Subject: Folding six-rotor frame for our rental fleet

We rent heavy-lift multicopters to spraying, survey and line-stringing crews. Our rigid frames need a trailer and rarely come back undamaged. We want a bare folding hexacopter frame with landing gear and weather covers, to which we add drives, batteries and electronics. We would take 100 a year.

It must lift 40 kg of payload and 18 kg of batteries, with 2550 mm between opposite rotors and 36 inch propellers. The bare frame may weigh 10 kg. Allow for gusts that double the hover thrust. A nose camera needs 40 degrees ahead free of propellers, seen from the middle of the frame. Folded, with drives fitted, it must go into a van space 1600 x 1250 mm and 1100 mm high.

Our drive units weigh 1.8 kg, are 150 mm wide, and clamp on 80 mm of 40 mm round tube with a 4 mm cross hole 15 mm from its end. Their leads, a 20 mm bundle, must stay connected and covered when the frame is folded. Payloads are up to 550 mm tall and hang from four M5 screws on a 100 mm square. The controller and power board each use M3 screws on a 45 mm square.

One gloved person must open and fold it without tools or loose parts. It works outdoors, in dust and light rain, and lands hard on grass and tarmac. Our workshop must be able to change one damaged arm without taking the centre apart. Please use metric standard hardware.

We aim to pay no more than 3,000 dollars a frame. We assume you have the usual machine shop, with suppliers for castings, mouldings, sheet metal, printing, composites, extrusions and finishing.

The designer's answer:

**What the loads ask**

1. *Work from full take-off mass.* Payload 40 kg, batteries 18 kg, six drives 10.8 kg and a frame of about 9.7 kg make 78.5 kg. Each rotor lifts 78.5 x 9.81 / 6 = 128 N in hover, and twice that in a gust. Standing, each of four legs takes 193 N. Your electronics and leads come on top: their mass is to be asked, and these loads raised to suit.

**Where the rotors and folds go**

2. *Six arms at 0, 45, 135, 180, 225 and 315 degrees, with the nose at 270.* A 914 mm propeller hides 21 degrees each side of its arm. A regular hexagon with the nose between two arms leaves 2 x (30 - 21) = 18 degrees free. Arms 45 degrees off the nose leave 48. The nearest rotors are then 976 mm apart, so the propellers clear by about 61 mm. The controller must be set for this uneven layout.

3. *The arms fold down.* With the fold pin under the tube, thrust presses the upper faces together. An upward fold would put the hover moment, 128 N x 0.675 m = 86 N m, on the latch.

4. *The fold is 600 mm from the centre.* At 450 mm the outer arm would reach 866 mm from its pin, which is only 850 mm above the floor. Beyond about 710 mm the folded latches would pass the 1600 mm limit. At 600 mm the tip clears the floor by about 130 mm as it swings. The arm stops at 112 degrees, so the drives tuck inward.

**Arms light enough and strong enough**

5. *Carbon-epoxy tube, 40 x 37 mm.* Hover gives 137 N m at the hub clamp's mouth. Over a section modulus of 1683 mm3 that is 81 MPa, or 163 MPa in a gust, against 600 MPa. Aluminium tubes of the same sizes throughout the frame would add about 2 kg and break the 10 kg limit. Stock tube sawn to length also suits the price better than moulded arms, which need tools.

**A joint without play or loose parts**

6. *An over-centre lever closes each fold.* A sliding sleeve would jam with grit, and its wear would become play. A separate locking pin can be lost. Here a lever on the fixed half pushes a 4 mm rod against the moving half. Shut, the rod's line lies 2 mm past the lever's pivot, and the lever rests on the sleeve.

7. *Disc springs set the preload.* They are pressed 0.5 mm, to 600 N, so bedding-in costs little of it. The rod acts 59 mm from the fold pin and gives 35 N m. Drive and arm weigh down with about 13 N m, so the faces stay shut to about 2.7 g on landing.

8. *The fold pin is 6 mm hardened stainless steel.* With the contact taken at the sleeves' top, 45 mm above it, hover pulls it with 86 / 0.045 = 1.9 kN. In double shear that is 34 MPa, or 68 MPa in a gust. A lip enters the fixed half's mouth with 0.2 mm of play above and at both sides, and backs the pin up in shear.

9. *The pin is also a brake.* A folded arm leans 22 degrees past vertical and wants to swing back with about 4.5 N m. Two nested spring washers draw bronze flanges against two keyed steel washers with 3 kN. At an assumed friction of 0.25 this gives 2 x 0.25 x 3000 N x 4.3 mm = 6.5 N m.

10. *The leads stay connected.* A 30 mm way runs through both hinge halves, so the 20 mm bundle bends through the open mouth and is not unplugged for folding. A woven sleeve covers it there, as it would lie bare while the arm is folded. Six sleeves, 300 mm long and about 1 mm thick, are packed with the frame and go on with your leads.

**A hub that gives up one arm**

11. *Two 3 mm carbon plates, 51 mm apart, with six clamps between them.* A hub milled from one block would cut most of its stock to chips. The arm's moment at the inner spigots is 147 N m. Over 54 mm between the plates' middles that is 2.7 kN, which 10 mm spigots bear on the plates. Screws only hold the plates on.

12. *Two pinch bolts and one key screw hold each tube.* All three are reached from above, so with the canopy off one arm slides out of the closed hub.

**Standing over a tall load**

13. *Four splayed legs on two skids.* Separate feet would sink into grass. On a level floor the skids alone would sag until the tees touch, by my estimate from about 47 kg all-up, so at 78.5 kg merely standing. A 38 mm rubber shoe on the skid beside each tee therefore reaches 5.5 mm below it. The 850 mm legs put the tray's underside 658 mm above the floor. Each pair leaves 176 mm between its tubes, where the folded side arm's 150 mm drive lies. At the tray the leg bends with 193 N x 0.225 m = 43 N m, or 67 MPa in its 30 x 28 mm tube. The tray ties the legs against spreading.

14. *Payload and batteries hang from the hub.* Four hangers take 58 kg, or 142 N each with the batteries centred and twice that in a gust, straight to the lower plate. The battery shelf is open to the rear. At about 2 kg a litre the packs need 9 litres, and a shelf no longer than the tray would hold about 4. So it is 560 mm long, and the bay behind its corner blocks reaches equally far ahead and behind, which keeps the packs centred. Of 3 mm sheet, on posts up to 105 mm from the middle, it sags about 3 mm at its ends; 2 mm sheet would sag about 10. The packs would cover a grommet in the belly, so their leads enter through the lower cover's rear wall.

**Making 100 a year**

- Tubes: sawn, and drilled in jigs where they have cross holes. Six equal arms and four equal legs keep the variety low.
- Hub plates, tray, shelf and front plate: drilled and routed from carbon sheet in one set-up, so all holes run straight through.
- Hinge halves, levers, clamps, leg sockets and tees: milled from 6061-T6 and anodised, which also separates the metal from the carbon in damp weather. Tube sleeves are bored, then slit last.
- Pins: turned from 420 stainless steel, hardened and ground. Rods and barrel nuts are 303, and the fold's bushes bronze.
- Spacers, posts, hangers and corner blocks: cut from 6061 bar and tapped.
- Canopy and lower cover: 2 mm ABS, vacuum formed with 4 degrees of draft on the side walls. Injection tools would not pay back at this volume under the price aim.
- Arm collars and skid shoes: pressed EPDM rubber in simple moulds.
- Friction washers: laser cut from hard stainless strip. Foam sleeves: cut from tube.
- Bought: metric screws, lock nuts, studs, broaching nuts, disc springs, a cable grommet, rubber arm straps and woven lead sleeves.

**Assembly and service**

1. Press the nuts into the lower plate. Add clamps, posts and spacers, then screw on the upper plate.
2. Fit the lower cover, then the leg sockets from below.
3. Fit the legs, the arm straps wound on them, and loose tees. Push the skids through before tightening the tees, so that the skids line them up. Add the rubber shoes, then the foam sleeves.
4. Build tray, shelf and front plate as one unit. Screw its hangers to the hub and clamp it to the legs.
5. Bond and pinch the arm tubes on a jig, and slide the collars on from their inner ends. Pin each hinge, set its brake, and let the thread lock on its screw cure.
6. Fit lever and rod, set the springs to 0.5 mm, and lock the rod with its set screw.
7. Slide in each arm, key it, and tighten its pinch bolts. Fit the canopy. Pack the six lead sleeves with the frame.

**Check against the brief**

- Rotor distance 2550 mm and 36 inch propellers: met if your drives hold the rotors 32 mm from the tube ends, which leaves 61 mm between the nearest discs. Please confirm that size; if it differs, the outer tubes' length must change.
- View ahead, 40 degrees: met, 48.
- Folded size: the frame alone meets it, at 1375 x 1080 x 969 mm. It is to be tried with your drives, whose propellers must fold, as taking them off would leave loose parts. Whether yours fold is still to be answered.
- Frame mass, 10 kg: estimated at 9.7 to 9.8 kg with the lead sleeves, for carbon at 1.5 to 1.55 g/cm3. The 0.2 kg left is all that the levers' second catches may take, or about 30 g each; to be weighed with them.
- Payload, batteries and double thrust: the stresses worked above are low, but bonds, clamps and hinges are to be proof-tested.
- Battery space: not shown, as the small margin rests on an assumed density. It must be worked out from your packs' sizes, and tried with them. The bay is about 153 mm wide between hangers, 112 mm high and 550 mm long behind the corner blocks, or 9.4 litres. At about 2 kg a litre, 18 kg needs 9. Packs that leave larger gaps must stand out at the rear, and balance and the higher load on the rear hangers must then be checked. The bay itself reaches 26 mm beyond the covers both ahead and behind, so the packs get wet there. If yours cannot bear light rain, which we need to know, the bay must get a cover, which is not in the model yet and must share the 0.2 kg left with the levers' second catches.
- Drive seat, payload holes and board holes: met, with a 4 mm cross hole 15 mm from the end of the 40 mm tube, 5.5 mm holes on a 100 mm square for M5, and 3.4 mm holes on a 45 mm square for M3.
- Payload height, 550 mm: met, with about 100 mm to spare.
- Leads connected: to be tested. The 30 mm way takes them, with about 40 mm of slack at each hinge, but a 20 mm bundle bends sharply there. Covered when folded: met with the sleeves packed with the frame. About 50 mm of each bundle would lie bare at the open hinge, and a 300 mm sleeve reaches about 125 mm further to each side. With it the bundle is about 22 mm thick and stiffer to bend, so the test must be made with the sleeves on.
- Folding by one gloved person: no tools or loose parts; hand force to be tested. A second catch on the latch: missed. Each lever needs a captive, self-closing one that a gloved hand can open. Its hook, spring and grip have to be worked out, so that it gives way as the lever shuts and then holds it against knocks and vibration.
- Dust and rain: to be tested. The hinges are unsealed, and the dry brake weakens when wet or worn, so an arm must be supported by hand while it folds. Even dry, it does not hold a level arm's 13 N m. Wet, it may also let a folded arm swing out, so each arm has a captive rubber strap on the landing gear, which is buttoned round the folded arm and otherwise stays wound on its leg. The 4.5 N m are 7.5 N at 0.6 m from the fold pin, or about 21 N in the slanting strap. Fastening it in gloves is to be tried.
- Hard landings: to be tested. Standing at 78.5 kg, the rubber shoes give by an estimated 1 to 2 mm of the 5.5 mm that they reach below the tees, which so stay off a level floor. Whether the rest is enough for a hard landing must be shown by drop tests, which settle the shoes' size.
- Single-arm change: met, three screws after the canopy is off and the arm's leads are unplugged.
- Metric hardware: met, with M3 and M4 screws and M3 lock nuts to ISO standards.
- Price, 3,000 dollars: not costed. Suppliers' prices for 100 a year must be added up before release. Stock tube, repeated parts and formed covers serve it.

The model that follows does not have the levers' second catches yet. They must be in it, and all that is named above for testing must be proved, before release.

design.py (build123d, millimetres) builds the pieces and their assembly, and ends with product, the parts list, where each made piece names the folder of its shop programs. Its other words: bodies: what moves as one, the first standing still; joins: how the copies of a body hold; joints: a tree, each at 0 in the pose drawn; stops: copies that meet at the end of a range; loops: pins that close a linkage; order: each copy with the way it comes from, and how far; show: about six seconds of the product at work; carries: the load of its use; yearly: how many are made in a year; spec: the ratings, loads, sizes and flows of such a product; tools: tool points with their payload. Part 1 of 2:

FILE: design.py
"""Folding carbon hexacopter frame, 2550 mm between opposite rotors, with its six arms folded."""
import functools
import math

from build123d import *


def sin(angle):
    return math.sin(math.radians(angle))


def cos(angle):
    return math.cos(math.radians(angle))


def tan(angle):
    return math.tan(math.radians(angle))


# ---- Layout
ARM_Z = 873  # arm axes over the floor
ARM_ANGLES = (0, 45, 135, 180, 225, 315)
HINGE_R = 600  # centre to the hinge's butting faces
FOLD = 112
SIDES = (1, -1)

# ---- Holes for metric screws
M3, M4, M5 = 3, 4, 5
CLEAR = {M3: 3.4, M4: 4.5, M5: 5.5}
PITCH = {M3: 0.5, M4: 0.7}
SPOT_D = {M3: 6.5, M4: 7.5}  # seats for heads and nuts
HEAD_WAY_D = 8.5  # lets an M4 head pass
LEAD_IN = 0.4
RUNNING = 0.04  # taken off a pin that turns in a reamed hole
TUBE_PLAY = 0.1  # of a bored sleeve on its tube, which is ground to +-0.05, until the pinch screws close it
KEY_PLAY = 0.3  # of a hole in a tube on the screw that keys it
SLIT = 1.5
SAW_D = 50  # the slitting saw, whose arc ends each slit
ROOT_R = 5.5  # where a lug leaves a sleeve

# ---- Tubes
ARM_D, ARM_WALL = 40, 1.5  # the seat of clamp-on drive units for 40 mm arms
INNER_L, OUTER_L = 465, 700
TIP_HOLE_D, TIP_HOLE_AT = 4, 15
LEG_D, LEG_WALL, LEG_L = 30, 1, 850
SKID_D, SKID_WALL, SKID_L = 20, 1.5, 1060
ARM_BORE, LEG_BORE, SKID_BORE = ARM_D + TUBE_PLAY, LEG_D + TUBE_PLAY, SKID_D + TUBE_PLAY
FOAM_D, FOAM_L, FOAM_END = 40, 200, 540
FOAM_BORE = 19.5  # stretched over the skid

# ---- Hinge: x along the arm from the butting faces, z up
SLEEVE_R = 22.5
FIXED_L, MOVING_L = 85, 72
SOCKET_DEPTH = 65
GLUE_AT, GLUE_HOLE_D = (16, 55), 2.5  # from the sleeve's mouth: the epoxy that bonds the tube is pressed in here
SLOT_AT, SLOT_Z, SLOT_L, SLOT_W = 35.5, 11, 22, 3
PINCH_L, PINCH_W, PINCH_DROP, PINCH_R = 26, 12, 29.5, 2.5
PINCH_AT, PINCH_Z = (4.5, 19.5), -25.5
SLIT_RUN, SLIT_Z = 43, 1 - ARM_D / 2 - SAW_D / 2  # the path of the saw's centre
FOLD_AT = (-9, -22.5)
PIN_D = 6
KNUCKLE_R = 6
EAR_L, EAR_R = 23, 2.5
EAR_BOTTOM = FOLD_AT[1] - KNUCKLE_R
MOUTH_R = 17.5
MOUTH_DEPTH = 16.5  # behind it, a bridge between the ears stops the folded arm
EAR_INSIDE, EAR_TAPER = 15, (-7, -12)  # the ears thicken inward below the mouth
EAR_PLAY = 0.3  # off the ear at the pin's head, so that the brake's washers slide in
LIP_R, LIP_L, CHEEK_Z = 17.3, 7, -9
CABLE_WAY_D = 30
BUSH_D, BUSH_L, BUSH_FLANGE_D, BUSH_FLANGE_T = 8, 8, 11, 1.2
BUSH_PRESS = 0.03  # its flange is captive behind the ear as well
FRICTION_BORE, FRICTION_T, FRICTION_PLAY = 6.2, 1, 0.05  # a washer against each bush's flange
FRICTION_BACK = MOUTH_DEPTH + FOLD_AT[0] - FRICTION_PLAY
KNUCKLE_HALF = EAR_INSIDE - FRICTION_T - BUSH_FLANGE_T
FOLD_HEAD_D, FOLD_HEAD_L, FOLD_KEY, FOLD_KEY_DEPTH, FOLD_DRILL_DEPTH = 8, SLEEVE_R - EAR_INSIDE, 3, 3, 4
FOLD_PIN_L = 2 * SLEEVE_R - 0.6  # short, so that its screw can draw it up
FOLD_TAP_DEPTH = 6.5  # the pin is solid where it leaves the ear
CONE_D, CONE_BORE, CONE_T, CONE_H = 9, 4.3, 1, 1.14  # DIN 6796 spring washer under that screw: 1.25 high when free, 1.5 kN as drawn
CONE_COUNT = 2  # nested, for 3 kN
CONE_YS = [SLEEVE_R + n * CONE_T for n in range(CONE_COUNT)]
LUG_W = 14
LEVER_AT, LEVER_LUG_R, LEVER_LUG_L, LEVER_LUG_FRONT = (-10, 35), 6, 28, 33
NUT_AT, NUT_LUG_R, NUT_LUG_L, NUT_D = (7, 35), 7, 24, 8
LOCK_TAP_DEPTH = 9  # for the set screw in the barrel nut's rear end
LUG_RUN_OUT, LUG_LAND = 3.5, 0.3
FORK_W, FORK_Z = 4.4, 29.5

# ---- Lever: x from its pivot toward the rod's seat
LEVER_REACH = 78
LEVER_ROOT, LEVER_TIP, LEVER_W = -11, 105, 24
LEVER_UNDER, LEVER_TOP, LEVER_BEVEL = 9, 11.5, 1.2
LEVER_ROOT_R, LEVER_TIP_R = 4, 9
WEB_W, WEB_GAP, WEB_Z = 20, LUG_W + 0.3, 2
LEVER_PIN_L = WEB_W + 0.1  # of the pivot and the rod's seat: their screws tighten on them, and leave the webs free
LOBE_R, LOBE_RUNS, WEB_FILLET = 6, (14, 10), 3.5
HEEL_AT, HEEL_END = (87, -1), 89
CHANNEL_END, CHANNEL_R = 66, 3
ROD_SLOT_W = 10.5  # lets a 5.5 mm socket onto the rod's nut
ROD_D, ROD_THREAD_L, ROD_PAST_NUT = 4, 12, 3.5
ROD_KEY, ROD_KEY_DEPTH, ROD_DRILL_DEPTH = 2, 2.5, 3.5  # a hexagon socket in the threaded end
SEAT_D, SEAT_FLAT, SEAT_SPOT_D, SEAT_HOLE_D = 7, 2.8, 8.5, 3.1
STACK_D, STACK_BORE, STACK_FREE, STACK_L = 8, 3.2, 4.8, 4.3  # disc springs on the rod's tail: 600 N with the lever shut, solid at 4
TAIL_D, TAIL_THREAD_L = M3, 6
TAIL_NUT_AT = 4.5  # the lock nut by which the lever pulls the rod; it touches the seat when the springs are free
TAIL_L = TAIL_NUT_AT + SEAT_D / 2 + SEAT_FLAT + STACK_FREE

# Shut, the lever's lobes lie on the sleeve, 5 degrees past the dead centre.
LEVER_SHUT = math.degrees(math.asin((math.sqrt(SLEEVE_R**2 - ROD_SLOT_W**2 / 4) + LOBE_R - LEVER_AT[1]) / LEVER_REACH))
SHUT_SPAN = math.dist(NUT_AT, (LEVER_AT[0] + LEVER_REACH * cos(LEVER_SHUT), LEVER_AT[1] + LEVER_REACH * sin(LEVER_SHUT)))
DEAD_SPAN = LEVER_REACH - math.dist(NUT_AT, LEVER_AT)
ROD_SPAN = (SHUT_SPAN + DEAD_SPAN) / 2
TAIL_END = SEAT_FLAT + STACK_L - TAIL_L  # along the rod, from the seat's axis
ROD_L = ROD_SPAN + ROD_PAST_NUT - TAIL_END

# ---- Hub: z from the arm axes
TUBE_ROOT = HINGE_R - FIXED_L + SOCKET_DEPTH - INNER_L
DECK = 25.5  # to each plate's inner face
PLATE_T = 3
CLAMP_L, CLAMP_SHOULDER, CLAMP_WAY_D = 90, 2, 36  # root clamp, with x from its inner end
CLAMP_R = TUBE_ROOT - CLAMP_SHOULDER
FLANGE_AT, FLANGE_T, FLANGE_W, FLANGE_BOLT = (12, 84), 12, 46, 18.5
CLAMP_LUG_W, CLAMP_LUG_Y, CLAMP_PINCH_Y = 16, 33, 28
SPIGOT_D, SPIGOT_H, SPIGOT_PLAY, SPIGOT_FLOAT = 10, 2.8, 0.1, 1  # the inner one drives the plate; the outer one floats in a slot
ROOT_KEY_D, ROOT_KEY_AT = M4 + KEY_PLAY, FLANGE_AT[0] - CLAMP_SHOULDER
PLATE_OUTLINE = ((205, 100), (125, 180), (70, 125))  # one quarter
PLATE_R = 12
PLATE_WINDOWS = ((0, 82, 56, 52), (146, 51, 54, 26))  # x, y, width, height: cable ways
PLATE_CENTRE_D, WINDOW_R = 30, 8
CONTROLLER_PITCH = 45  # M3 square for the flight controller and the power board
SPACER_D, SPACER_AT = 8, (48, 48)  # keeps the middle of the upper plate from buckling
POST_AT, POST_W, POST_BACK, POST_TAP_DEPTH = (199, 80), 10, 194, 9
COVER_SCREW_Z, COVER_TAP_DEPTH = 8, 8
BROACH_D, BROACH_T, BROACH_HOLE_D, BROACH_SHANK_L = 8.7, 2, 6.4, 1.5  # M4 broaching nut for laminates
BROACH_BITE = 0.09

# ---- Covers
WALL, DRAFT, SEAM = 2, 4, 0.6
SIDE_X, NOSE_Y, NOSE_X, LOBE_FACE_R, LOBE_INNER_X = 212, 252, 80, 264, 164
CORNER_RS = (10, 10, 20)  # outside the lobe, inside it, at the nose
ROOF_END, ROOF_EDGE_R, RIDGE_R, VALLEY_R = 260, 5, 10, 25
ROOF_MID = ((0, 96), (92, 89), (132, 66.5), (175, 55.5), (230, 33))  # crown, ridge, valley, shoulder, eaves
ROOF_NOSE = ((0, 83), (78, 77), (135, 32), (175, 21.5), (230, -1))
CHIN_FOOT_X, CHIN_TOP_X, CHIN_TOP_Z, CHIN_Y, CHIN_LEAN = 123, 78, 40, 230.5, 25
FLOOR_Z, FLOOR_R = -33.5, 7
BELLY_W, BELLY_L, BELLY_Z, BELLY_DRAFT, BELLY_CORNER_R, BELLY_R, BELLY_ROOT_R = 242, 380, -51, 6, 16, 5, 2
NOTCH_R = 24
COLLAR_D, COLLAR_T, COLLAR_NECK_L, COLLAR_EDGE_R = 56, 6, 6, 3
COLLAR_BORE = 39  # stretched over the arm
SOCKET_WINDOW_PLAY, SOCKET_WINDOW_R = 2, 3
GROMMET_BORE, GROMMET_HOLE_D, GROMMET_D, GROMMET_LIP = 25, 32, 38, 2.5  # for the battery leads

# ---- Landing gear: a leg's frame has z up the leg from the skid's axis, and x outward
TRACK, LEG_Y, SPLAY = 438, 103, 19.5
SKID_Z = FOAM_D / 2
LEG_SLEEVE_R = 17.5
TEE_TOP, TEE_SEAT, TEE_SHOULDER, TEE_R, TEE_L = 44, 12, 14, 13.5, 50
TEE_LUG_W, TEE_PINCH_Y, TEE_PINCH_Z, TEE_BOLT_Z = 10, 21, 36, 31
BARREL_L, BARREL_LUG_Z, BARREL_PINCH_Z, RELIEF_Z = 70, 19, 14.5, -5  # a cut down to RELIEF_Z frees each end of the barrel
BARREL_PINCH_Y = (TEE_L / 2 + SLIT + BARREL_L / 2) / 2
SHOE_D, SHOE_L = 38, 25  # a rubber ring stretched over the skid beside each tee, which keeps the tee off the floor
SHOE_END = LEG_Y + BARREL_L / 2 + SHOE_L
ARM_STRAP_D, ARM_STRAP_BORE, ARM_STRAP_W = 44, 29.5, 20  # a strap for a folded arm, as wound on its leg
ARM_STRAP_ZS = (280, 305)  # up the leg: for the corner arms, and for the side arms
TEE_STUB, BOLT_FLAT = 8, 17.1  # half widths: of the body's ends at the shoulder, and over the cross bolts' flats
LEG_SOCKET_DEPTH, LEG_SOCKET_L, LEG_SOCKET_WAY_D = 36, 32, 25
SOCKET_MOUTH = TEE_SEAT + LEG_L - LEG_SOCKET_DEPTH
SOCKET_TOP = (ARM_Z - DECK - PLATE_T - SKID_Z) / cos(SPLAY) - SOCKET_MOUTH
SOCKET_LUG, SOCKET_LUG_X, SOCKET_LUG_W, SOCKET_PINCH = (3, 15), 26, 10, (21.5, 9)
SOCKET_BOLT_Z = 20
SOCKET_SLIT_RUN, SOCKET_SLIT_X = 18, LEG_D / 2 - 2 + SAW_D / 2  # the path of the saw's centre
FOOT_X, FOOT_L, FOOT_W, FOOT_BOLTS = 4, 39, 57, (28, 44)  # the face on the lower plate
FOOT_T, FOOT_R, FOOT_NECK_W, FOOT_POCKET_DEPTH = 7, 3, 36, 2.7

# ---- Tray: z from the arm axes
TRAY_Z, TRAY_T = -215, 3
TRAY_X, TRAY_Y, TRAY_R = 193, 116, 6
TONGUE_Y, TONGUE_X, TONGUE_ROOT_X = 140, 85, 135
TRAY_WINDOW_X, TRAY_WINDOW_W, TRAY_WINDOW_L = 170, 25, 176
TRAY_SCREW_X = 183
PAYLOAD_PITCH = 100  # M5 square for the tank, hook or gimbal
RING_T, RING_R, RING_GAP = 8, 19, 0.6  # the gap limits how far the screws can bend the ears
RING_EAR_Y, RING_EAR_T, RING_BOLT_Y, RING_FILLET = 26.5, 5.7, 22.5, 2.6
RING_ARM_END, RING_ARM_W = 167, 22
SHELF_POST_D, SHELF_POST_L, SHELF_POST_X, SHELF_POST_YS, SHELF_TAP_DEPTH = 6, 46, 81, (-105, -70, 70, 105), 8
SHELF_W, SHELF_FRONT, SHELF_BACK, SHELF_T = 174, -285, 275, 3
SHELF_WINDOW_X, SHELF_WINDOW_YS, SHELF_WINDOW_W, SHELF_WINDOW_L = 30, (0, 200), 46, 100  # save weight
STRAP_SLOT_X, STRAP_SLOT_YS, STRAP_SLOT_L, STRAP_SLOT_W = 81, (35, 200), 27, 4  # for 25 mm battery straps, beside the packs
FRONT_H, FRONT_T, FRONT_R = 113, 2, 1.5
BLOCK_X, BLOCK_L, BLOCK_SIDE, BLOCK_PITCH = 34.5, 24, 10, 14  # behind the front plate
SHELF_Z = TRAY_Z + TRAY_T + SHELF_POST_L
HANGER_AF, HANGER_HOLE_D, STUD_L = 8, 11, 14  # the four posts 70 mm from the middle run on to the hub
HANGER_L = -DECK - PLATE_T - SHELF_Z - SHELF_T

# ---- Standard heads: diameter, height, key
BUTTON = {M3: (5.7, 1.65, 2), M4: (7.6, 2.2, 2.5)}
CAP = {M3: (5.5, 3, 2.5), M4: (7, 4, 3)}
LOCK_L = 5

UP = (Align.CENTER, Align.CENTER, Align.MIN)
DOWN = (Align.CENTER, Align.CENTER, Align.MAX)


def leg_x(z):
    """How far a leg's axis lies from the middle, at the height z from the arm axes."""
    return TRACK - (ARM_Z + z - SKID_Z) * tan(SPLAY)


RING_X = leg_x(TRAY_Z - RING_T / 2)
SOCKET_X = leg_x(-DECK - PLATE_T) + FOOT_X


def mirrored(points):
    """Each point in all four quarters."""
    return sorted({(sx * x, sy * y) for x, y in points for sx in SIDES for sy in SIDES})


def all_round(quarter):
    """A closed outline from its first quarter, counter-clockwise."""
    half = [*quarter, *((-x, y) for x, y in reversed(quarter))]
    return [*half, *((-x, -y) for x, y in half)]


def turned(point, angle):
    return (point[0] * cos(angle) - point[1] * sin(angle), point[0] * sin(angle) + point[1] * cos(angle))


def tangent(point, centre, radius, way):
    """Where a line from the point touches the circle; way 1 is counter-clockwise from the point, seen from the centre."""
    dx, dy = point[0] - centre[0], point[1] - centre[1]
    x, y = turned((radius, 0), math.degrees(math.atan2(dy, dx) + way * math.acos(radius / math.hypot(dx, dy))))
    return (centre[0] + x, centre[1] + y)


def near(shapes, *points):
    """The vertex or edge next to each point."""
    return [shapes.sort_by_distance(point)[0] for point in points]


def lugged_ring(radius, width, reach, angles):
    """A sleeve's section, with a lug of that width standing out to reach at each angle."""
    root = math.sqrt(radius**2 - width**2 / 4)
    with BuildSketch() as section:
        Circle(radius)
        for angle in angles:
            Rectangle(reach, width, rotation=angle, align=(Align.MIN, Align.CENTER))
        fillet(near(section.vertices(), *(turned((root, s * width / 2), a) for a in angles for s in SIDES)), ROOT_R)
    return section.sketch


def lead_in(radius):
    """The cone that chamfers a bore's mouth; the bore runs along +z from z = 0."""
    with BuildPart() as cone:
        Cone(radius + LEAD_IN, radius - LEAD_IN, 2 * LEAD_IN, align=UP)
    return cone.part


# ---------------------------------------------------------------- Arm hinge


def lug_outline(centre, radius, front, length):
    """Side view of a hinge's top lug, with x from the butting face: round its pin, and down a ramp onto the sleeve."""
    run_out = SLEEVE_R + LUG_LAND
    foot = (length - LUG_RUN_OUT, run_out)
    ramp = tangent(foot, centre, radius, 1)
    nose = [tangent((0, front), centre, radius, -1)] if centre[0] > radius else []
    with BuildSketch() as outline:
        with BuildLine():
            base = Polyline(*nose, (0, front), (0, 0), (length, 0), (length, run_out), foot, ramp)
            ThreePointArc(ramp, (centre[0], centre[1] + radius), base @ 0)
        make_face()
        fillet(near(outline.vertices(), foot), ROOT_R)
    return outline.sketch


def make_sleeve(length, way, pin, lug_r, lug_front, lug_l):
    """The slit sleeve that both halves share, from the butting face to its mouth at way * length."""
    inward = lambda distance: way * (length - distance)
    with BuildPart() as sleeve:
        with BuildSketch(Plane.YZ):
            add(lugged_ring(SLEEVE_R, LUG_W, pin[1] + lug_r + 1, [90]))
        extrude(amount=way * lug_l)
        with BuildSketch(Plane((0, 0, 0), x_dir=(way, 0, 0), z_dir=(0, -way, 0))):
            with Locations((0, SLEEVE_R)):
                Rectangle(lug_l, 2 * SLEEVE_R, align=(Align.MIN, Align.MIN))
            add(lug_outline((way * pin[0], pin[1]), lug_r, lug_front, lug_l), mode=Mode.SUBTRACT)
        extrude(amount=SLEEVE_R, both=True, mode=Mode.SUBTRACT)
        with BuildSketch(Plane.YZ.offset(way * lug_l)):
            Circle(SLEEVE_R)
        extrude(amount=way * (length - lug_l - PINCH_L))
        with BuildSketch(Plane.YZ.offset(inward(PINCH_L))):
            add(lugged_ring(SLEEVE_R, PINCH_W, PINCH_DROP, [-90]))
        extrude(amount=way * PINCH_L)
        fillet(sleeve.edges().filter_by(Axis.Y).group_by(Axis.Z)[0], PINCH_R)
        with Locations(*[(inward(at), -PINCH_W / 2, PINCH_Z) for at in PINCH_AT]):
            Cylinder(SPOT_D[M3] / 2, SLEEVE_R, rotation=(90, 0, 0), align=UP, mode=Mode.SUBTRACT)
            Cylinder(CLEAR[M3] / 2, PINCH_W / 2, rotation=(-90, 0, 0), align=UP, mode=Mode.SUBTRACT)
            Cylinder(M3 / 2, SLEEVE_R, rotation=(-90, 0, 0), align=UP, mode=Mode.SUBTRACT)
        with BuildSketch(Plane.XZ):
            with Locations((inward(SLIT_RUN / 2), SLIT_Z)):
                SlotCenterToCenter(SLIT_RUN, SAW_D)
        extrude(amount=SLIT / 2, both=True, mode=Mode.SUBTRACT)
    return sleeve.part


def make_sleeve_hollow(length, way):
    """What is cut out of each half for its tube: socket, lead-in, slots and glue holes."""
    mouth = Plane((way * length, 0, 0), z_dir=(-way, 0, 0))
    with BuildPart() as hollow:
        with Locations(mouth):
            Cylinder(ARM_BORE / 2, SOCKET_DEPTH, align=UP)
            add(lead_in(ARM_BORE / 2))
        with BuildSketch(Plane.XZ):
            with Locations(*[(way * (length - SLOT_AT), s * SLOT_Z) for s in SIDES]):
                SlotOverall(SLOT_L, SLOT_W)
            with Locations(*[(way * (length - at), 0) for at in GLUE_AT]):
                Circle(GLUE_HOLE_D / 2)
        extrude(amount=SLEEVE_R + 1, both=True)
    return hollow.part


def mouth_section():
    """Round for the lip, then narrower between the ears."""
    flank = lambda inside: [(MOUTH_R, 0), (MOUTH_R, EAR_TAPER[0]), (inside, EAR_TAPER[1]), (inside, EAR_BOTTOM - 1)]
    with BuildSketch() as section:
        Circle(MOUTH_R)
        Polygon(*[(-y, z) for y, z in flank(EAR_INSIDE + EAR_PLAY)], *reversed(flank(EAR_INSIDE)), align=None)
        fillet(near(section.vertices(), *[(s * MOUTH_R, EAR_TAPER[0]) for s in SIDES]), ROOT_R)
    return section.sketch


def make_fixed_half():
    with BuildPart() as half:
        with BuildSketch(Plane.YZ):
            Rectangle(2 * SLEEVE_R, -EAR_BOTTOM, align=(Align.CENTER, Align.MAX))
        extrude(amount=-EAR_L)
        fillet(half.edges().filter_by(Axis.Y).group_by(Axis.Z)[0], EAR_R)
        add(make_sleeve(FIXED_L, -1, LEVER_AT, LEVER_LUG_R, LEVER_LUG_FRONT, LEVER_LUG_L))
        add(make_sleeve_hollow(FIXED_L, -1), mode=Mode.SUBTRACT)
        with BuildSketch(Plane.YZ):
            add(mouth_section())
        extrude(amount=-MOUTH_DEPTH, mode=Mode.SUBTRACT)
        with Locations(Pos(FOLD_AT[0], -EAR_PLAY / 2, FOLD_AT[1]) * Rot(0, FOLD, 0) * Pos(0, 0, -KNUCKLE_R)):
            Box(4 * KNUCKLE_R, 2 * EAR_INSIDE + EAR_PLAY, KNUCKLE_R, align=UP, mode=Mode.SUBTRACT)  # the face that the folded knuckle stops on
        with BuildSketch(Plane.YZ):
            Circle(CABLE_WAY_D / 2)
        extrude(amount=-FIXED_L, mode=Mode.SUBTRACT)
        with BuildSketch(Plane.XZ):
            with Locations(FOLD_AT, LEVER_AT):
                Circle(PIN_D / 2)
        extrude(amount=SLEEVE_R + 1, both=True, mode=Mode.SUBTRACT)
        with Locations(Plane((FOLD_AT[0], -SLEEVE_R, FOLD_AT[1]), z_dir=(0, -1, 0))):
            Hole(FOLD_HEAD_D / 2, SLEEVE_R)
    return half.part


def make_knuckle():
    """The lip that enters the fixed half's mouth, and the knuckle under it."""
    back = FOLD_AT[0] - KNUCKLE_R
    with BuildPart() as knuckle:
        with BuildSketch(Plane.YZ):
            add(lugged_ring(LIP_R, 2 * KNUCKLE_HALF, -EAR_BOTTOM, [-90]))
        extrude(amount=back)
        with BuildSketch(Plane.XZ) as side:
            Polygon((0, EAR_BOTTOM), (0, SLEEVE_R), (-LIP_L, SLEEVE_R), (-LIP_L, 0), (back, CHEEK_Z), (back, EAR_BOTTOM), align=None)
            fillet(near(side.vertices(), (back, EAR_BOTTOM)), KNUCKLE_R)
            fillet(near(side.vertices(), (-LIP_L, 0), (back, CHEEK_Z)), ROOT_R)
        extrude(amount=SLEEVE_R, both=True, mode=Mode.INTERSECT)
    return knuckle.part


def make_moving_half():
    with BuildPart() as half:
        add(make_sleeve(MOVING_L, 1, NUT_AT, NUT_LUG_R, NUT_AT[1], NUT_LUG_L))
        add(make_knuckle())
        add(make_sleeve_hollow(MOVING_L, 1), mode=Mode.SUBTRACT)
        with BuildSketch(Plane.YZ):
            Circle(CABLE_WAY_D / 2)
        extrude(amount=MOVING_L, both=True, mode=Mode.SUBTRACT)
        with Locations((0, 0, FORK_Z)):
            Box(2 * NUT_LUG_L, FORK_W, 2 * NUT_LUG_R, align=UP, mode=Mode.SUBTRACT)
        with BuildSketch(Plane.XZ):
            with Locations(FOLD_AT):
                Circle(BUSH_D / 2)
            with Locations(NUT_AT):
                Circle(NUT_D / 2)
        extrude(amount=SLEEVE_R, both=True, mode=Mode.SUBTRACT)
    return half.part


def web_outline():
    """Side view of the lever's webs: a lobe round each pin, blended into the top plate at both ends."""
    pivot, seat = (0, 0), (LEVER_REACH, 0)
    first, second = (LOBE_RUNS[0], WEB_Z), (LEVER_REACH - LOBE_RUNS[1], WEB_Z)
    root, end, inside = (-LOBE_R, LEVER_UNDER), (HEEL_END, LEVER_UNDER), LEVER_UNDER + 1
    with BuildSketch() as outline:
        with BuildLine():
            lobe = ThreePointArc((-LOBE_R, 0), (0, -LOBE_R), tangent(first, pivot, LOBE_R, -1))
            web = Polyline(lobe @ 1, first, second, tangent(second, seat, LOBE_R, 1))
            lobe = ThreePointArc(web @ 1, (LEVER_REACH, -LOBE_R), tangent(HEEL_AT, seat, LOBE_R, -1))
            tail, head = HEEL_END + WEB_FILLET, -LOBE_R - WEB_FILLET - 0.2
            Polyline(lobe @ 1, HEEL_AT, end, (tail, LEVER_UNDER), (tail, inside), (head, inside), (head, LEVER_UNDER), root, (-LOBE_R, 0))
        make_face()
        fillet(near(outline.vertices(), first, second, HEEL_AT, end, root), WEB_FILLET)
    return outline.sketch


def make_lever():
    with BuildPart() as lever:
        with BuildSketch(Plane.XY.offset(LEVER_UNDER)) as plate:
            with Locations((LEVER_ROOT, 0)):
                Rectangle(LEVER_TIP - LEVER_ROOT, LEVER_W, align=(Align.MIN, Align.CENTER))
            fillet(plate.vertices().group_by(Axis.X)[0], LEVER_ROOT_R)
            fillet(plate.vertices().group_by(Axis.X)[-1], LEVER_TIP_R)
        extrude(amount=LEVER_TOP - LEVER_UNDER)
        chamfer(lever.edges().group_by(Axis.Z)[-1], LEVER_BEVEL)
        with BuildSketch(Plane.XZ):
            add(web_outline())
            with Locations((0, 0)):
                Circle(PIN_D / 2, mode=Mode.SUBTRACT)
            with Locations((LEVER_REACH, 0)):
                Circle(SEAT_D / 2, mode=Mode.SUBTRACT)
        extrude(amount=WEB_W / 2, both=True)
        with BuildSketch(Plane.XY.offset(LEVER_UNDER)):
            with Locations((CHANNEL_END, 0)):
                RectangleRounded(LEVER_TIP, WEB_GAP, CHANNEL_R, align=(Align.MAX, Align.CENTER))
                Rectangle(LEVER_TIP, ROD_SLOT_W)
        extrude(amount=-LEVER_W, mode=Mode.SUBTRACT)
    return lever.part


def make_tapped_pin(d, length, thread, depth):
    """A pin or post along z from 0, tapped in each end."""
    with BuildPart() as pin:
        Cylinder(d / 2, length, align=UP)
        chamfer(pin.edges().filter_by(GeomType.CIRCLE), LEAD_IN / 2)
        with Locations(Plane.XY.offset(length), -Plane.XY):
            Hole(thread / 2, depth)
    return pin.part


def make_fold_pin():
    """Along z from its head, whose shoulder draws washers and knuckle against the far ear: the arm's brake."""
    with BuildPart() as pin:
        Cylinder((FOLD_HEAD_D - RUNNING) / 2, FOLD_HEAD_L, align=UP)
        Cylinder((PIN_D - RUNNING) / 2, FOLD_PIN_L, align=UP)
        chamfer(pin.edges().sort_by(Axis.Z)[0], LEAD_IN / 2)
        chamfer(pin.edges().sort_by(Axis.Z)[-1], LEAD_IN)
        with Locations(Plane.XY.offset(FOLD_PIN_L)):
            Hole(M4 / 2, FOLD_TAP_DEPTH)
        with Locations(-Plane.XY):
            Hole(FOLD_KEY / 2, FOLD_DRILL_DEPTH)
        with BuildSketch():
            RegularPolygon(FOLD_KEY / 2 + RUNNING / 2, 6, major_radius=False)
        extrude(amount=FOLD_KEY_DEPTH, mode=Mode.SUBTRACT)
    return pin.part


def make_lever_pin():
    return make_tapped_pin(PIN_D - RUNNING, LEVER_PIN_L, M4, LEVER_PIN_L)


def make_fold_bush():
    with BuildPart() as bush:
        Cylinder((BUSH_D + BUSH_PRESS) / 2, BUSH_L, align=DOWN)
        chamfer(bush.edges().sort_by(Axis.Z)[0], LEAD_IN)
        Cylinder(BUSH_FLANGE_D / 2, BUSH_FLANGE_T, align=UP)
        Hole(PIN_D / 2)
    return bush.part


def make_friction_washer():
    """Its square back lies on the mouth's floor, which brings it in line with the pin and keeps it from turning."""
    with BuildPart() as washer:
        with BuildSketch():
            Circle(KNUCKLE_R)
            Rectangle(FRICTION_BACK, 2 * KNUCKLE_R, align=(Align.MAX, Align.CENTER))
            Circle(FRICTION_BORE / 2, mode=Mode.SUBTRACT)
        extrude(amount=FRICTION_T)
    return washer.part


def make_rod():
    """Along z from its tail, which carries the springs, slides in the seat and ends in M3; the other end is threaded M4 and sets the latch's preload."""
    with BuildPart() as rod:
        Cylinder(TAIL_D / 2, TAIL_L, align=UP)
        with Locations((0, 0, TAIL_L)):
            Cylinder(ROD_D / 2, ROD_L - TAIL_L, align=UP)
        chamfer(rod.edges().sort_by(Axis.Z)[0], LEAD_IN)
        chamfer(rod.edges().sort_by(Axis.Z)[-1], LEAD_IN)
        with Locations((0, 0, ROD_L)):
            Hole(ROD_KEY / 2, ROD_DRILL_DEPTH)
        with BuildSketch(Plane.XY.offset(ROD_L)):
            RegularPolygon(ROD_KEY / 2 + RUNNING / 2, 6, major_radius=False)
        extrude(amount=-ROD_KEY_DEPTH, mode=Mode.SUBTRACT)
    return rod.part


def make_barrel_nut():
    """A set screw in one end locks the rod as set."""
    with BuildPart() as nut:
        Cylinder((NUT_D - RUNNING) / 2, LUG_W)
        chamfer(nut.edges().filter_by(GeomType.CIRCLE), LEAD_IN)
        Cylinder(M4 / 2, NUT_D, rotation=(90, 0, 0), mode=Mode.SUBTRACT)
        with Locations((0, 0, LUG_W / 2)):
            Hole(M3 / 2, LOCK_TAP_DEPTH)
    return nut.part


def make_rod_seat():
    """Along z from 0. The springs bear on its spot face, and a screw in each end keeps it in the lever."""
    with BuildPart() as seat:
        add(make_tapped_pin(SEAT_D - RUNNING, LEVER_PIN_L, M4, LEVER_PIN_L))
        with Locations(Plane((0, SEAT_FLAT, LEVER_PIN_L / 2), z_dir=(0, 1, 0))):
            Cylinder(SEAT_SPOT_D / 2, SEAT_D, align=UP, mode=Mode.SUBTRACT)
            Hole(SEAT_HOLE_D / 2)
    return seat.part


# ---------------------------------------------------------------- Tubes


def make_tube(d, wall, length, holes=()):
    """Along x from 0, with cross holes (x, diameter, turn) that lie along y until they are turned about the tube."""
    with BuildPart() as tube:
        with BuildSketch(Plane.YZ):
            Circle(d / 2)
            Circle(d / 2 - wall, mode=Mode.SUBTRACT)
        extrude(amount=length)
        for x, hole, turn in holes:
            with Locations((x, 0, 0)):
                Cylinder(hole / 2, 2 * d, rotation=(90 + turn, 0, 0), mode=Mode.SUBTRACT)
    return tube.part


def make_inner_tube():
    with BuildPart() as tube:
        add(make_tube(ARM_D, ARM_WALL, INNER_L))
        with Locations((ROOT_KEY_AT, 0, 0)):
            Cylinder(ROOT_KEY_D / 2, ARM_D, align=UP, mode=Mode.SUBTRACT)  # clocks the arm in the hub
    return tube.part


TIP_HOLES = [(OUTER_L - TIP_HOLE_AT, TIP_HOLE_D, 0)]
LEG_HOLES = [(TEE_BOLT_Z - TEE_SEAT, CLEAR[M3], 0), (LEG_L - LEG_SOCKET_DEPTH + SOCKET_BOLT_Z, CLEAR[M3], 90)]


def make_outer_tube():
    return make_tube(ARM_D, ARM_WALL, OUTER_L, TIP_HOLES)


def make_leg():
    return make_tube(LEG_D, LEG_WALL, LEG_L, LEG_HOLES)


def make_skid():
    return make_tube(SKID_D, SKID_WALL, SKID_L)


def make_foam_sleeve():
    return make_tube(FOAM_D, (FOAM_D - FOAM_BORE) / 2, FOAM_L)


def make_skid_shoe():
    return make_tube(SHOE_D, (SHOE_D - FOAM_BORE) / 2, SHOE_L)


def make_arm_strap():
    return make_tube(ARM_STRAP_D, (ARM_STRAP_D - ARM_STRAP_BORE) / 2, ARM_STRAP_W)


# ---------------------------------------------------------------- Hub

FLANGE_HOLES = [(x, s * FLANGE_BOLT) for x in FLANGE_AT for s in SIDES]
CLAMP_PINCHES = [(x, CLAMP_PINCH_Y) for x in FLANGE_AT]


def at_each_arm(points):
    """Points of a root clamp, as they lie on the hub's plates."""
    return [turned((CLAMP_R + x, y), a) for a in ARM_ANGLES for x, y in points]


CLAMP_HOLES, PINCH_WAYS, SPIGOT_HOLES = at_each_arm(FLANGE_HOLES), at_each_arm(CLAMP_PINCHES), at_each_arm([(FLANGE_AT[0], 0)])
POST_HOLES = mirrored([POST_AT, SPACER_AT])
SOCKET_HOLES = mirrored([(SOCKET_X + x, LEG_Y + y) for x, y in mirrored([(FOOT_BOLTS[0] / 2, FOOT_BOLTS[1] / 2)])])
HANGER_HOLES = mirrored([(SHELF_POST_X, SHELF_POST_YS[-2])])
CONTROLLER_HOLES = mirrored([(CONTROLLER_PITCH / 2, CONTROLLER_PITCH / 2)])
LOWER_HOLES = {CLEAR[M3]: CONTROLLER_HOLES, CLEAR[M4]: CLAMP_HOLES + POST_HOLES + HANGER_HOLES, BROACH_HOLE_D: SOCKET_HOLES}
UPPER_HOLES = {CLEAR[M3]: CONTROLLER_HOLES, CLEAR[M4]: CLAMP_HOLES + POST_HOLES, HEAD_WAY_D: PINCH_WAYS + HANGER_HOLES}


def flange_section():
    """Across a root clamp: square between the plates, with the pinch lug on one side."""
    with BuildSketch() as section:
        Rectangle(FLANGE_W, 2 * DECK)
        Rectangle(CLAMP_LUG_Y, CLAMP_LUG_W, align=(Align.MIN, Align.CENTER))
        fillet(near(section.vertices(), *[(FLANGE_W / 2, s * CLAMP_LUG_W / 2) for s in SIDES]), ROOT_R)
    return section.sketch


def make_root_clamp():
    """A slit sleeve along x that takes the arm's moment, and passes it to both plates by the spigots on its flanges"""
    with BuildPart() as clamp:
        with BuildSketch(Plane.YZ):
            Circle(SLEEVE_R)
        extrude(amount=CLAMP_L)
        for x in FLANGE_AT:
            with BuildSketch(Plane.YZ.offset(x)):
                add(flange_section())
            extrude(amount=FLANGE_T / 2, both=True)
            with Locations((x, 0, 0)):
                Cylinder(SPIGOT_D / 2, 2 * (DECK + SPIGOT_H))
        chamfer([edge for end in (0, -1) for edge in clamp.edges().group_by(Axis.Z)[end]], LEAD_IN)
        with Locations(Plane.YZ.offset(CLAMP_L)):
            Hole(ARM_BORE / 2, CLAMP_L - CLAMP_SHOULDER)
            Hole(CLAMP_WAY_D / 2)
        with Locations(-Plane.YZ.offset(CLAMP_L)):
            add(lead_in(ARM_BORE / 2), mode=Mode.SUBTRACT)
        with Locations(*[Plane((x, y, s * DECK), z_dir=(0, 0, s)) for x, y in FLANGE_HOLES for s in SIDES]):
            Hole(M4 / 2, POST_TAP_DEPTH)
        with Locations((FLANGE_AT[0], 0, 0)):
            Cylinder(M4 / 2, 2 * DECK, align=UP, mode=Mode.SUBTRACT)
        with Locations(*[(x, y, CLAMP_LUG_W / 2) for x, y in CLAMP_PINCHES]):
            Cylinder(SPOT_D[M4] / 2, DECK, align=UP, mode=Mode.SUBTRACT)
            Hole(CLEAR[M4] / 2, CLAMP_LUG_W / 2)
            Hole(M4 / 2)
        Box(CLAMP_L, CLAMP_LUG_Y, SLIT, align=(Align.MIN, Align.MIN, Align.CENTER), mode=Mode.SUBTRACT)
    return clamp.part


def make_hub_plate(holes):
    spigot = SPIGOT_D + SPIGOT_PLAY
    with BuildPart() as plate:
        with BuildSketch() as outline:
            Polygon(*all_round(PLATE_OUTLINE), align=None)
            fillet(outline.vertices(), PLATE_R)
            Circle(PLATE_CENTRE_D / 2, mode=Mode.SUBTRACT)
            for x, y, width, height in PLATE_WINDOWS:
                with Locations(*mirrored([(x, y)])):
                    RectangleRounded(width, height, WINDOW_R, mode=Mode.SUBTRACT)
            with Locations(*SPIGOT_HOLES):
                Circle(spigot / 2, mode=Mode.SUBTRACT)
            with Locations(*[Rot(0, 0, a) * Pos(CLAMP_R + FLANGE_AT[1], 0) for a in ARM_ANGLES]):
                SlotCenterToCenter(SPIGOT_FLOAT, spigot, mode=Mode.SUBTRACT)
        extrude(amount=PLATE_T)
        for d, points in holes.items():
            with Locations(*points):
                Hole(d / 2)
    return plate.part


def make_lower_plate():
    return make_hub_plate(LOWER_HOLES)


def make_upper_plate():
    return make_hub_plate(UPPER_HOLES)


def make_hub_spacer():
    return make_tapped_pin(SPACER_D, 2 * DECK, M4, POST_TAP_DEPTH)


def side_wall(side, inset=0):
    """The plane of the upper (1) or lower (-1) cover's side wall, at its screw; z points out."""
    x = SIDE_X - COVER_SCREW_Z * tan(DRAFT)
    return Plane((x, 0, side * COVER_SCREW_Z), x_dir=(0, 1, 0), z_dir=(cos(DRAFT), 0, side * sin(DRAFT))).offset(-inset)


def make_cover_post():
    """Stands between the plates, in the hub's own x and z; its ridged face follows both covers' walls."""
    ridge = SIDE_X - WALL / cos(DRAFT)
    ends = ridge - DECK * tan(DRAFT)
    with BuildPart() as post:
        with BuildSketch(Plane.XZ):
            Polygon((POST_BACK, -DECK), (ends, -DECK), (ridge, 0), (ends, DECK), (POST_BACK, DECK), align=None)
        extrude(amount=POST_W / 2, both=True)
        with Locations(*[Plane((POST_AT[0], 0, s * DECK), z_dir=(0, 0, s)) for s in SIDES]):
            Hole(M4 / 2, POST_TAP_DEPTH)
        with Locations(*[side_wall(s, WALL) for s in SIDES]):
            Hole(M3 / 2, COVER_TAP_DEPTH)
    return post.part


# ---------------------------------------------------------------- Covers

COLLAR_RS = [LOBE_FACE_R if a % 90 else SIDE_X for a in ARM_ANGLES]
GROMMET_SEAT = Plane((0, CHIN_Y, 0), z_dir=(0, -cos(CHIN_LEAN), sin(CHIN_LEAN))).location  # on the lower cover's sloping rear wall; z points in
LOBE_SUM = LOBE_FACE_R / cos(45)
BODY_PLAN = ((SIDE_X, LOBE_SUM - SIDE_X), (LOBE_INNER_X, LOBE_SUM - LOBE_INNER_X), (NOSE_X, NOSE_Y))
SEAM_LINE = ((-ROOF_END, 0), (-CHIN_FOOT_X, 0), (-CHIN_TOP_X, CHIN_TOP_Z), (CHIN_TOP_X, CHIN_TOP_Z), (CHIN_FOOT_X, 0), (ROOF_END, 0))


def body_plan(inset):
    """The twelve-sided plan that both covers share at the arms' level."""
    with BuildSketch() as plan:
        Polygon(*all_round(BODY_PLAN), align=None)
        for corner, radius in zip(BODY_PLAN, CORNER_RS):
            fillet(near(plan.vertices(), *mirrored([corner])), radius + WALL)
        if inset:
            offset(amount=-inset)
    return plan.sketch


def make_walls(side, inset, low, high):
    """The plan drawn up (1) or down (-1) with its draft, between two heights."""
    with BuildPart() as walls:
        for z in (low, high):
            with BuildSketch(Plane.XY.offset(z)):
                add(body_plan(inset / cos(DRAFT) + side * z * tan(DRAFT)))
        loft(ruled=True)
    return walls.part


def roof_section(row, inset):
    """Across the canopy: a crowned ridge, steep flanks and sloping shoulders."""
    left = lambda point: (-point[0], point[1])
    slopes = [math.degrees(math.atan2(a[1] - b[1], b[0] - a[0])) for a, b in zip(row, row[1:])]
    bends = zip([-slopes[0], *slopes], [*slopes, slopes[-1]])
    sunk = [turned((0, -inset / cos((a - b) / 2)), -(a + b) / 2) for a, b in bends]
    crown, ridge, valley, shoulder, eaves = [(x + dx, z + dz) for (x, z), (dx, dz) in zip(row, sunk)]
    with BuildSketch() as section:
        with BuildLine():
            ThreePointArc(left(ridge), crown, ridge)
            for way in (left, tuple):
                Line(way(ridge), way(valley))
                ThreePointArc(way(valley), way(shoulder), way(eaves))
            Polyline(eaves, (eaves[0], BELLY_Z), (-eaves[0], BELLY_Z), left(eaves))
        make_face()
        fillet(near(section.vertices(), ridge, left(ridge)), RIDGE_R - inset)
        fillet(near(section.vertices(), valley, left(valley)), VALLEY_R + inset)
    return section.sketch


@functools.cache
def make_canopy_body(inset, low):
    """The canopy as a solid, down to the height low; with inset, the room inside it."""
    with BuildPart() as body:
        for y, row in ((-ROOF_END, ROOF_NOSE), (0, ROOF_MID), (ROOF_END, ROOF_NOSE)):
            with BuildSketch(Plane.XZ.offset(y)):
                add(roof_section(row, inset))
        loft()
        add(make_walls(1, inset, low, ROOF_MID[0][1] + 1), mode=Mode.INTERSECT)
        tops = body.faces().filter_by(lambda face: face.normal_at().Z > 0.5)
        edges = [edge for face in tops for edge in face.edges()]
        fillet([edge for edge in edges if edges.count(edge) == 1], ROOF_EDGE_R - inset)
    return body.part


@functools.cache
def make_cover_body(inset, high):
    """The lower cover as a solid, up to the height high; with inset, the room inside it."""
    floor = FLOOR_Z + inset
    chin = lambda z: CHIN_Y - inset / cos(CHIN_LEAN) + z * tan(CHIN_LEAN)
    with BuildPart() as body:
        add(make_walls(-1, inset, floor, high))
        with BuildSketch(Plane.YZ):
            Polygon((-chin(BELLY_Z), BELLY_Z), (chin(BELLY_Z), BELLY_Z), (chin(high + 1), high + 1), (-chin(high + 1), high + 1), align=None)
        extrude(amount=ROOF_END, both=True, mode=Mode.INTERSECT)
        fillet(body.faces().sort_by(Axis.Z)[0].edges(), FLOOR_R - inset)
        with BuildSketch(Plane.XY.offset(floor)):
            RectangleRounded(BELLY_W - 2 * inset, BELLY_L - 2 * inset, BELLY_CORNER_R - inset)
        extrude(amount=FLOOR_Z - BELLY_Z, dir=(0, 0, -1), taper=BELLY_DRAFT)
        fillet(body.faces().sort_by(Axis.Z)[0].edges(), BELLY_R - inset)
        fillet(body.faces().filter_by(Plane.XY).sort_by(Axis.Z)[1].inner_wires()[0].edges(), BELLY_ROOT_R + inset)
    return body.part


def make_trim(side):
    """What is routed off the upper (1) or lower (-1) cover: all beyond the seam, the arms' notches and the screw holes."""
    line = [(x, z + side * SEAM / 2) for x, z in SEAM_LINE]
    with BuildPart() as trim:
        with BuildSketch(Plane.XZ):
            Polygon(*line, (ROOF_END, -side * ROOF_END), (-ROOF_END, -side * ROOF_END), align=None)
        extrude(amount=2 * ROOF_END, both=True)
        for angle, radius in zip(ARM_ANGLES, COLLAR_RS):
            with Locations(Rot(0, 0, angle) * Pos(radius, 0, 0)):
                Cylinder(NOTCH_R, 4 * COLLAR_NECK_L, rotation=(0, 90, 0))
        with Locations(*cover_screws(side)):
            Cylinder(CLEAR[M3] / 2, 2 * COVER_SCREW_Z)
    return trim.part


def cover_screws(side):
    return [Rot(0, 0, turn) * Pos(0, s * POST_AT[1], 0) * side_wall(side).location for turn in (0, 180) for s in SIDES]


def make_canopy():
    with BuildPart() as canopy:
        add(make_canopy_body(0, -WALL))
        add(make_canopy_body(WALL, -2 * WALL), mode=Mode.SUBTRACT)
        add(make_trim(1), mode=Mode.SUBTRACT)
    return canopy.part


def make_lower_cover():
    with BuildPart() as cover:
        add(make_cover_body(0, CHIN_TOP_Z + WALL))
        add(make_cover_body(WALL, CHIN_TOP_Z + 2 * WALL), mode=Mode.SUBTRACT)
        add(make_trim(-1), mode=Mode.SUBTRACT)
        with BuildSketch(Plane.XY.offset(FLOOR_Z)):
            with Locations(*mirrored([(SOCKET_X, LEG_Y)])):
                RectangleRounded(FOOT_L + 2 * SOCKET_WINDOW_PLAY, FOOT_W + 2 * SOCKET_WINDOW_PLAY, SOCKET_WINDOW_R)
        extrude(amount=2 * WALL, both=True, mode=Mode.SUBTRACT)
        with Locations(GROMMET_SEAT):
            Cylinder(GROMMET_HOLE_D / 2, 4 * WALL, mode=Mode.SUBTRACT)
        with Locations(*[(x, y, BELLY_Z) for x, y in HANGER_HOLES]):
            Cylinder(HANGER_HOLE_D / 2, 4 * WALL, mode=Mode.SUBTRACT)
    return cover.part


def make_collar():
    """Its flange stands on z = 0, and its neck goes down into the covers' notches."""
    with BuildPart() as collar:
        Cylinder(COLLAR_D / 2, COLLAR_T, align=UP)
        fillet(collar.edges().sort_by(Axis.Z)[-1], COLLAR_EDGE_R)
        Cylinder(NOTCH_R, COLLAR_NECK_L, align=DOWN)
        Hole(COLLAR_BORE / 2)
    return collar.part


# ---------------------------------------------------------------- Landing gear

SOCKET_FOOT = Pos(0, 0, SOCKET_TOP) * Rot(0, SPLAY, 0) * Pos(FOOT_X, 0, 0)  # the level face on the lower plate
COVERED_SCREW = turned((CLAMP_R + FLANGE_AT[1], -FLANGE_BOLT), ARM_ANGLES[1])  # of a root clamp; the foot has a pocket for its head
FOOT_POCKETS = [(COVERED_SCREW[0] - SOCKET_X, s * (COVERED_SCREW[1] - LEG_Y)) for s in SIDES]


def make_leg_socket():
    """Along z from its mouth. It is screwed on from below, and a cross bolt keeps the leg in it."""
    with BuildPart() as socket:
        with BuildSketch(Plane(SOCKET_FOOT)):
            RectangleRounded(FOOT_L, FOOT_W, FOOT_R)
        extrude(amount=-FOOT_T)
        with Locations(SOCKET_FOOT):
            Box(FOOT_L, FOOT_NECK_W, LEG_SOCKET_L, align=DOWN)
            with GridLocations(*FOOT_BOLTS, 2, 2):
                Hole(CLEAR[M4] / 2)
            with Locations(*FOOT_POCKETS):
                Hole(HEAD_WAY_D / 2, FOOT_POCKET_DEPTH)
        split(bisect_by=Plane.XY.offset(LEG_SOCKET_L))
        Cylinder(LEG_SLEEVE_R, LEG_SOCKET_L, align=UP)
        with BuildSketch(Plane.XY.offset(SOCKET_LUG[0])):
            add(lugged_ring(LEG_SLEEVE_R, SOCKET_LUG_W, SOCKET_LUG_X, [0]))
        extrude(amount=SOCKET_LUG[1] - SOCKET_LUG[0])
        Cylinder(LEG_BORE / 2, LEG_SOCKET_DEPTH, align=UP, mode=Mode.SUBTRACT)
        add(lead_in(LEG_BORE / 2), mode=Mode.SUBTRACT)
        Hole(LEG_SOCKET_WAY_D / 2)
        with Locations((SOCKET_PINCH[0], SOCKET_LUG_W / 2, SOCKET_PINCH[1])):
            Cylinder(SPOT_D[M3] / 2, LEG_SLEEVE_R, rotation=(-90, 0, 0), align=UP, mode=Mode.SUBTRACT)
            Cylinder(CLEAR[M3] / 2, SOCKET_LUG_W / 2, rotation=(90, 0, 0), align=UP, mode=Mode.SUBTRACT)
            Cylinder(M3 / 2, LEG_SLEEVE_R, rotation=(90, 0, 0), align=UP, mode=Mode.SUBTRACT)
        with Locations(*[Plane((0, s * BOLT_FLAT, SOCKET_BOLT_Z), z_dir=(0, s, 0)) for s in SIDES]):
            Cylinder(SPOT_D[M3] / 2, 1, align=UP, mode=Mode.SUBTRACT)
            Hole(CLEAR[M3] / 2, BOLT_FLAT)
        with BuildSketch(Plane.XZ):
            with Locations((SOCKET_SLIT_X, 0)):
                SlotCenterToCenter(2 * SOCKET_SLIT_RUN, SAW_D, rotation=90)
        extrude(amount=SLIT / 2, both=True, mode=Mode.SUBTRACT)
    return socket.part


def tee_side(half_width):
    """The tee seen along the skid: from that half width at the shoulder it runs tangent onto the barrel."""
    x, z = tangent((half_width, TEE_SHOULDER), (0, 0), TEE_R, -1)
    with BuildSketch() as outline:
        with BuildLine():
            Polyline((x, z), (half_width, TEE_SHOULDER), (-half_width, TEE_SHOULDER), (-x, z))
            ThreePointArc((-x, z), (0, -TEE_R), (x, z))
        make_face()
    return outline.sketch


LEG_PINCHES = [(s * TEE_PINCH_Y, TEE_PINCH_Z) for s in SIDES]

SKID_PINCHES = [(s * BARREL_PINCH_Y, BARREL_PINCH_Z) for s in SIDES]


def make_skid_tee():
    """The skid runs along y, the leg along z. Two screws close the body on the leg; each end of the barrel has its own, for the skid."""
    with BuildPart() as tee:
        for half_width, half_length in ((BOLT_FLAT, LEG_SLEEVE_R), (TEE_STUB, TEE_L / 2)):
            with BuildSketch(Plane.XZ):
                add(tee_side(half_width))
            extrude(amount=half_length, both=True)
        with BuildSketch(Plane.XY.offset(TEE_SHOULDER)):
            add(lugged_ring(LEG_SLEEVE_R, TEE_LUG_W, TEE_L / 2, [90, -90]))
            Rectangle(2 * BOLT_FLAT, TEE_L, mode=Mode.INTERSECT)
        extrude(amount=TEE_TOP - TEE_SHOULDER)
        for s in SIDES:
            with BuildSketch(Plane.XZ.offset(s * TEE_L / 2)):
                add(lugged_ring(TEE_R, TEE_LUG_W, BARREL_LUG_Z, [90]))
            extrude(amount=s * (BARREL_L - TEE_L) / 2)
        with Locations(*[(0, s * (TEE_L + SLIT) / 2, RELIEF_Z) for s in SIDES]):
            Box(2 * LEG_SLEEVE_R, SLIT, TEE_TOP, align=UP, mode=Mode.SUBTRACT)
        with Locations(Plane((0, 0, TEE_TOP), z_dir=(0, 0, -1))):
            Cylinder(LEG_BORE / 2, TEE_TOP - TEE_SEAT, align=UP, mode=Mode.SUBTRACT)
            add(lead_in(LEG_BORE / 2), mode=Mode.SUBTRACT)
        Cylinder(SKID_BORE / 2, BARREL_L, rotation=(90, 0, 0), mode=Mode.SUBTRACT)
        with Locations(*[Plane((0, s * BARREL_L / 2, 0), z_dir=(0, -s, 0)) for s in SIDES]):
            add(lead_in(SKID_BORE / 2), mode=Mode.SUBTRACT)
        Box(SLIT, BARREL_L, TEE_TOP, align=UP, mode=Mode.SUBTRACT)
        with Locations(*[(TEE_LUG_W / 2, y, z) for y, z in LEG_PINCHES + SKID_PINCHES]):
            Cylinder(SPOT_D[M3] / 2, LEG_SLEEVE_R, rotation=(0, 90, 0), align=UP, mode=Mode.SUBTRACT)
            Cylinder(CLEAR[M3] / 2, TEE_LUG_W / 2, rotation=(0, -90, 0), align=UP, mode=Mode.SUBTRACT)
            Cylinder(M3 / 2, LEG_SLEEVE_R, rotation=(0, -90, 0), align=UP, mode=Mode.SUBTRACT)
        with Locations((0, 0, TEE_BOLT_Z)):
            Cylinder(CLEAR[M3] / 2, 2 * LEG_SLEEVE_R, rotation=(0, 90, 0), mode=Mode.SUBTRACT)
    return tee.part


# ---------------------------------------------------------------- Tray

SHELF_POSTS = [(s * SHELF_POST_X, y) for s in SIDES for y in SHELF_POST_YS]
TRAY_SCREWS = mirrored([(TRAY_SCREW_X, LEG_Y)])
PAYLOAD_HOLES = mirrored([(PAYLOAD_PITCH / 2, PAYLOAD_PITCH / 2)])
BLOCK_Y = SHELF_FRONT + BLOCK_SIDE / 2
BLOCK_SCREWS = [(s * BLOCK_X + k * BLOCK_PITCH / 2, BLOCK_Y) for s in SIDES for k in SIDES]
FRONT_SCREW_Z = SHELF_T + BLOCK_SIDE / 2


def make_ring_half(way, hole, arm=0):
    """The outer (1) or inner (-1) half of a level clamp round the slanting leg, whose axis passes through the origin."""
    ear = way * (RING_GAP / 2 + RING_EAR_T)
    with BuildPart() as half:
        with BuildSketch() as outline:
            Circle(RING_R)
            Rectangle(2 * abs(ear), 2 * RING_EAR_Y)
            corners = [(ear, s * math.sqrt(RING_R**2 - ear**2)) for s in SIDES]
            if arm:
                RectangleRounded(2 * arm, RING_ARM_W, RING_FILLET)
                corners += [(way * math.sqrt(RING_R**2 - RING_ARM_W**2 / 4), s * RING_ARM_W / 2) for s in SIDES]
            fillet(near(outline.vertices(), *corners), RING_FILLET)
        extrude(amount=RING_T / 2, both=True)
        split(bisect_by=Plane((way * RING_GAP / 2, 0, 0), z_dir=(way, 0, 0)))
        Cylinder(LEG_D / 2, 2 * LEG_D, rotation=(0, -SPLAY, 0), mode=Mode.SUBTRACT)
        with Locations(*[(0, s * RING_BOLT_Y, 0) for s in SIDES]):
            Cylinder(hole / 2, 2 * RING_R, rotation=(0, 90, 0), mode=Mode.SUBTRACT)
    return half.part


def make_tray_clamp():
    with BuildPart() as clamp:
        add(make_ring_half(-1, M3, RING_X - RING_ARM_END))
        with Locations((TRAY_SCREW_X - RING_X, 0, 0)):
            Hole(M3 / 2)
    return clamp.part


def make_clamp_strap():
    return make_ring_half(1, CLEAR[M3])


def make_tray():
    front = [(TONGUE_X, -TONGUE_Y), (TONGUE_ROOT_X, -TRAY_Y), (TRAY_X, -TRAY_Y), (TRAY_X, TRAY_Y)]
    with BuildPart() as tray:
        with BuildSketch() as outline:
            Polygon(*front, *((-x, y) for x, y in reversed(front)), align=None)
            fillet(outline.vertices(), TRAY_R)
            with Locations(*mirrored([(TRAY_WINDOW_X, 0)])):
                RectangleRounded(TRAY_WINDOW_W, TRAY_WINDOW_L, TRAY_R, mode=Mode.SUBTRACT)
        extrude(amount=TRAY_T)
        with Locations(*SHELF_POSTS, *TRAY_SCREWS):
            Hole(CLEAR[M3] / 2)
        with Locations(*PAYLOAD_HOLES):
            Hole(CLEAR[M5] / 2)
    return tray.part


def make_shelf():
    with BuildPart() as shelf:
        with BuildSketch():
            with Locations((0, SHELF_FRONT)):
                RectangleRounded(SHELF_W, SHELF_BACK - SHELF_FRONT, FRONT_R, align=(Align.CENTER, Align.MIN))
            with Locations(*mirrored([(STRAP_SLOT_X, y) for y in STRAP_SLOT_YS])):
                SlotOverall(STRAP_SLOT_L, STRAP_SLOT_W, rotation=90, mode=Mode.SUBTRACT)
            with Locations(*mirrored([(SHELF_WINDOW_X, y) for y in SHELF_WINDOW_YS])):
                RectangleRounded(SHELF_WINDOW_W, SHELF_WINDOW_L, TRAY_R, mode=Mode.SUBTRACT)
        extrude(amount=SHELF_T)
        with Locations(*SHELF_POSTS, *BLOCK_SCREWS):
            Hole(CLEAR[M3] / 2)
    return shelf.part


def make_front_plate():
    with BuildPart() as plate:
        with BuildSketch():
            RectangleRounded(SHELF_W, FRONT_H, FRONT_R, align=(Align.CENTER, Align.MIN))
        extrude(amount=FRONT_T)
        with Locations(*[(s * BLOCK_X, FRONT_SCREW_Z) for s in SIDES]):
            Hole(CLEAR[M3] / 2)
    return plate.part


def make_shelf_post():
    return make_tapped_pin(SHELF_POST_D, SHELF_POST_L, M3, SHELF_TAP_DEPTH)


def make_hanger():
    """Along z from the shelf to the lower plate: payload and batteries hang from the hub on four of these"""
    with BuildPart() as hanger:
        with BuildSketch():
            RegularPolygon(HANGER_AF / 2, 6, major_radius=False)
        extrude(amount=HANGER_L)
        with Locations(-Plane.XY):
            Hole(M3 / 2, SHELF_TAP_DEPTH)
        with Locations(Plane.XY.offset(HANGER_L)):
            Hole(M4 / 2, POST_TAP_DEPTH)
    return hanger.part


def make_corner_block():
    with BuildPart() as block:
        Box(BLOCK_L, BLOCK_SIDE, BLOCK_SIDE)
        with GridLocations(BLOCK_PITCH, 0, 2, 1):
            Hole(M3 / 2)
        Cylinder(M3 / 2, BLOCK_SIDE, rotation=(90, 0, 0), mode=Mode.SUBTRACT)
    return block.part


# ---------------------------------------------------------------- Standard parts


@functools.cache
def make_screw(standard, d, length):
    head_d, head_h, key = (CAP if standard == "ISO4762" else BUTTON)[d]
    with BuildPart() as screw:
        with BuildSketch(Plane.XZ):
            with BuildLine():
                Polyline((0, head_h), (0, -length), (d / 2, -length), (d / 2, 0), (head_d / 2, 0), (head_d / 2, 0.15 * head_h))
                if standard == "ISO4762":
                    Polyline((head_d / 2, 0.15 * head_h), (head_d / 2, 0.9 * head_h), (0.45 * head_d, head_h), (0, head_h))
                else:
                    dome = RadiusArc((head_d / 2, 0.15 * head_h), (0.22 * head_d, head_h), -0.6 * head_d)
                    Line(dome @ 1, (0, head_h))
            make_face()
        revolve(axis=Axis.Z)
        with BuildSketch(Plane.XY.offset(head_h)):
            RegularPolygon(key / 2, 6, major_radius=False)
        extrude(amount=-0.55 * head_h, mode=Mode.SUBTRACT)
    return screw.part


def make_set_screw():
    with BuildPart() as screw:
        Cylinder(M3 / 2, LOCK_L, align=DOWN)
        with BuildSketch():
            RegularPolygon(0.75, 6, major_radius=False)
        extrude(amount=-2, mode=Mode.SUBTRACT)
    return screw.part


def make_stud():
    with BuildPart() as stud:
        Cylinder(M3 / 2, STUD_L, align=DOWN)
    return stud.part
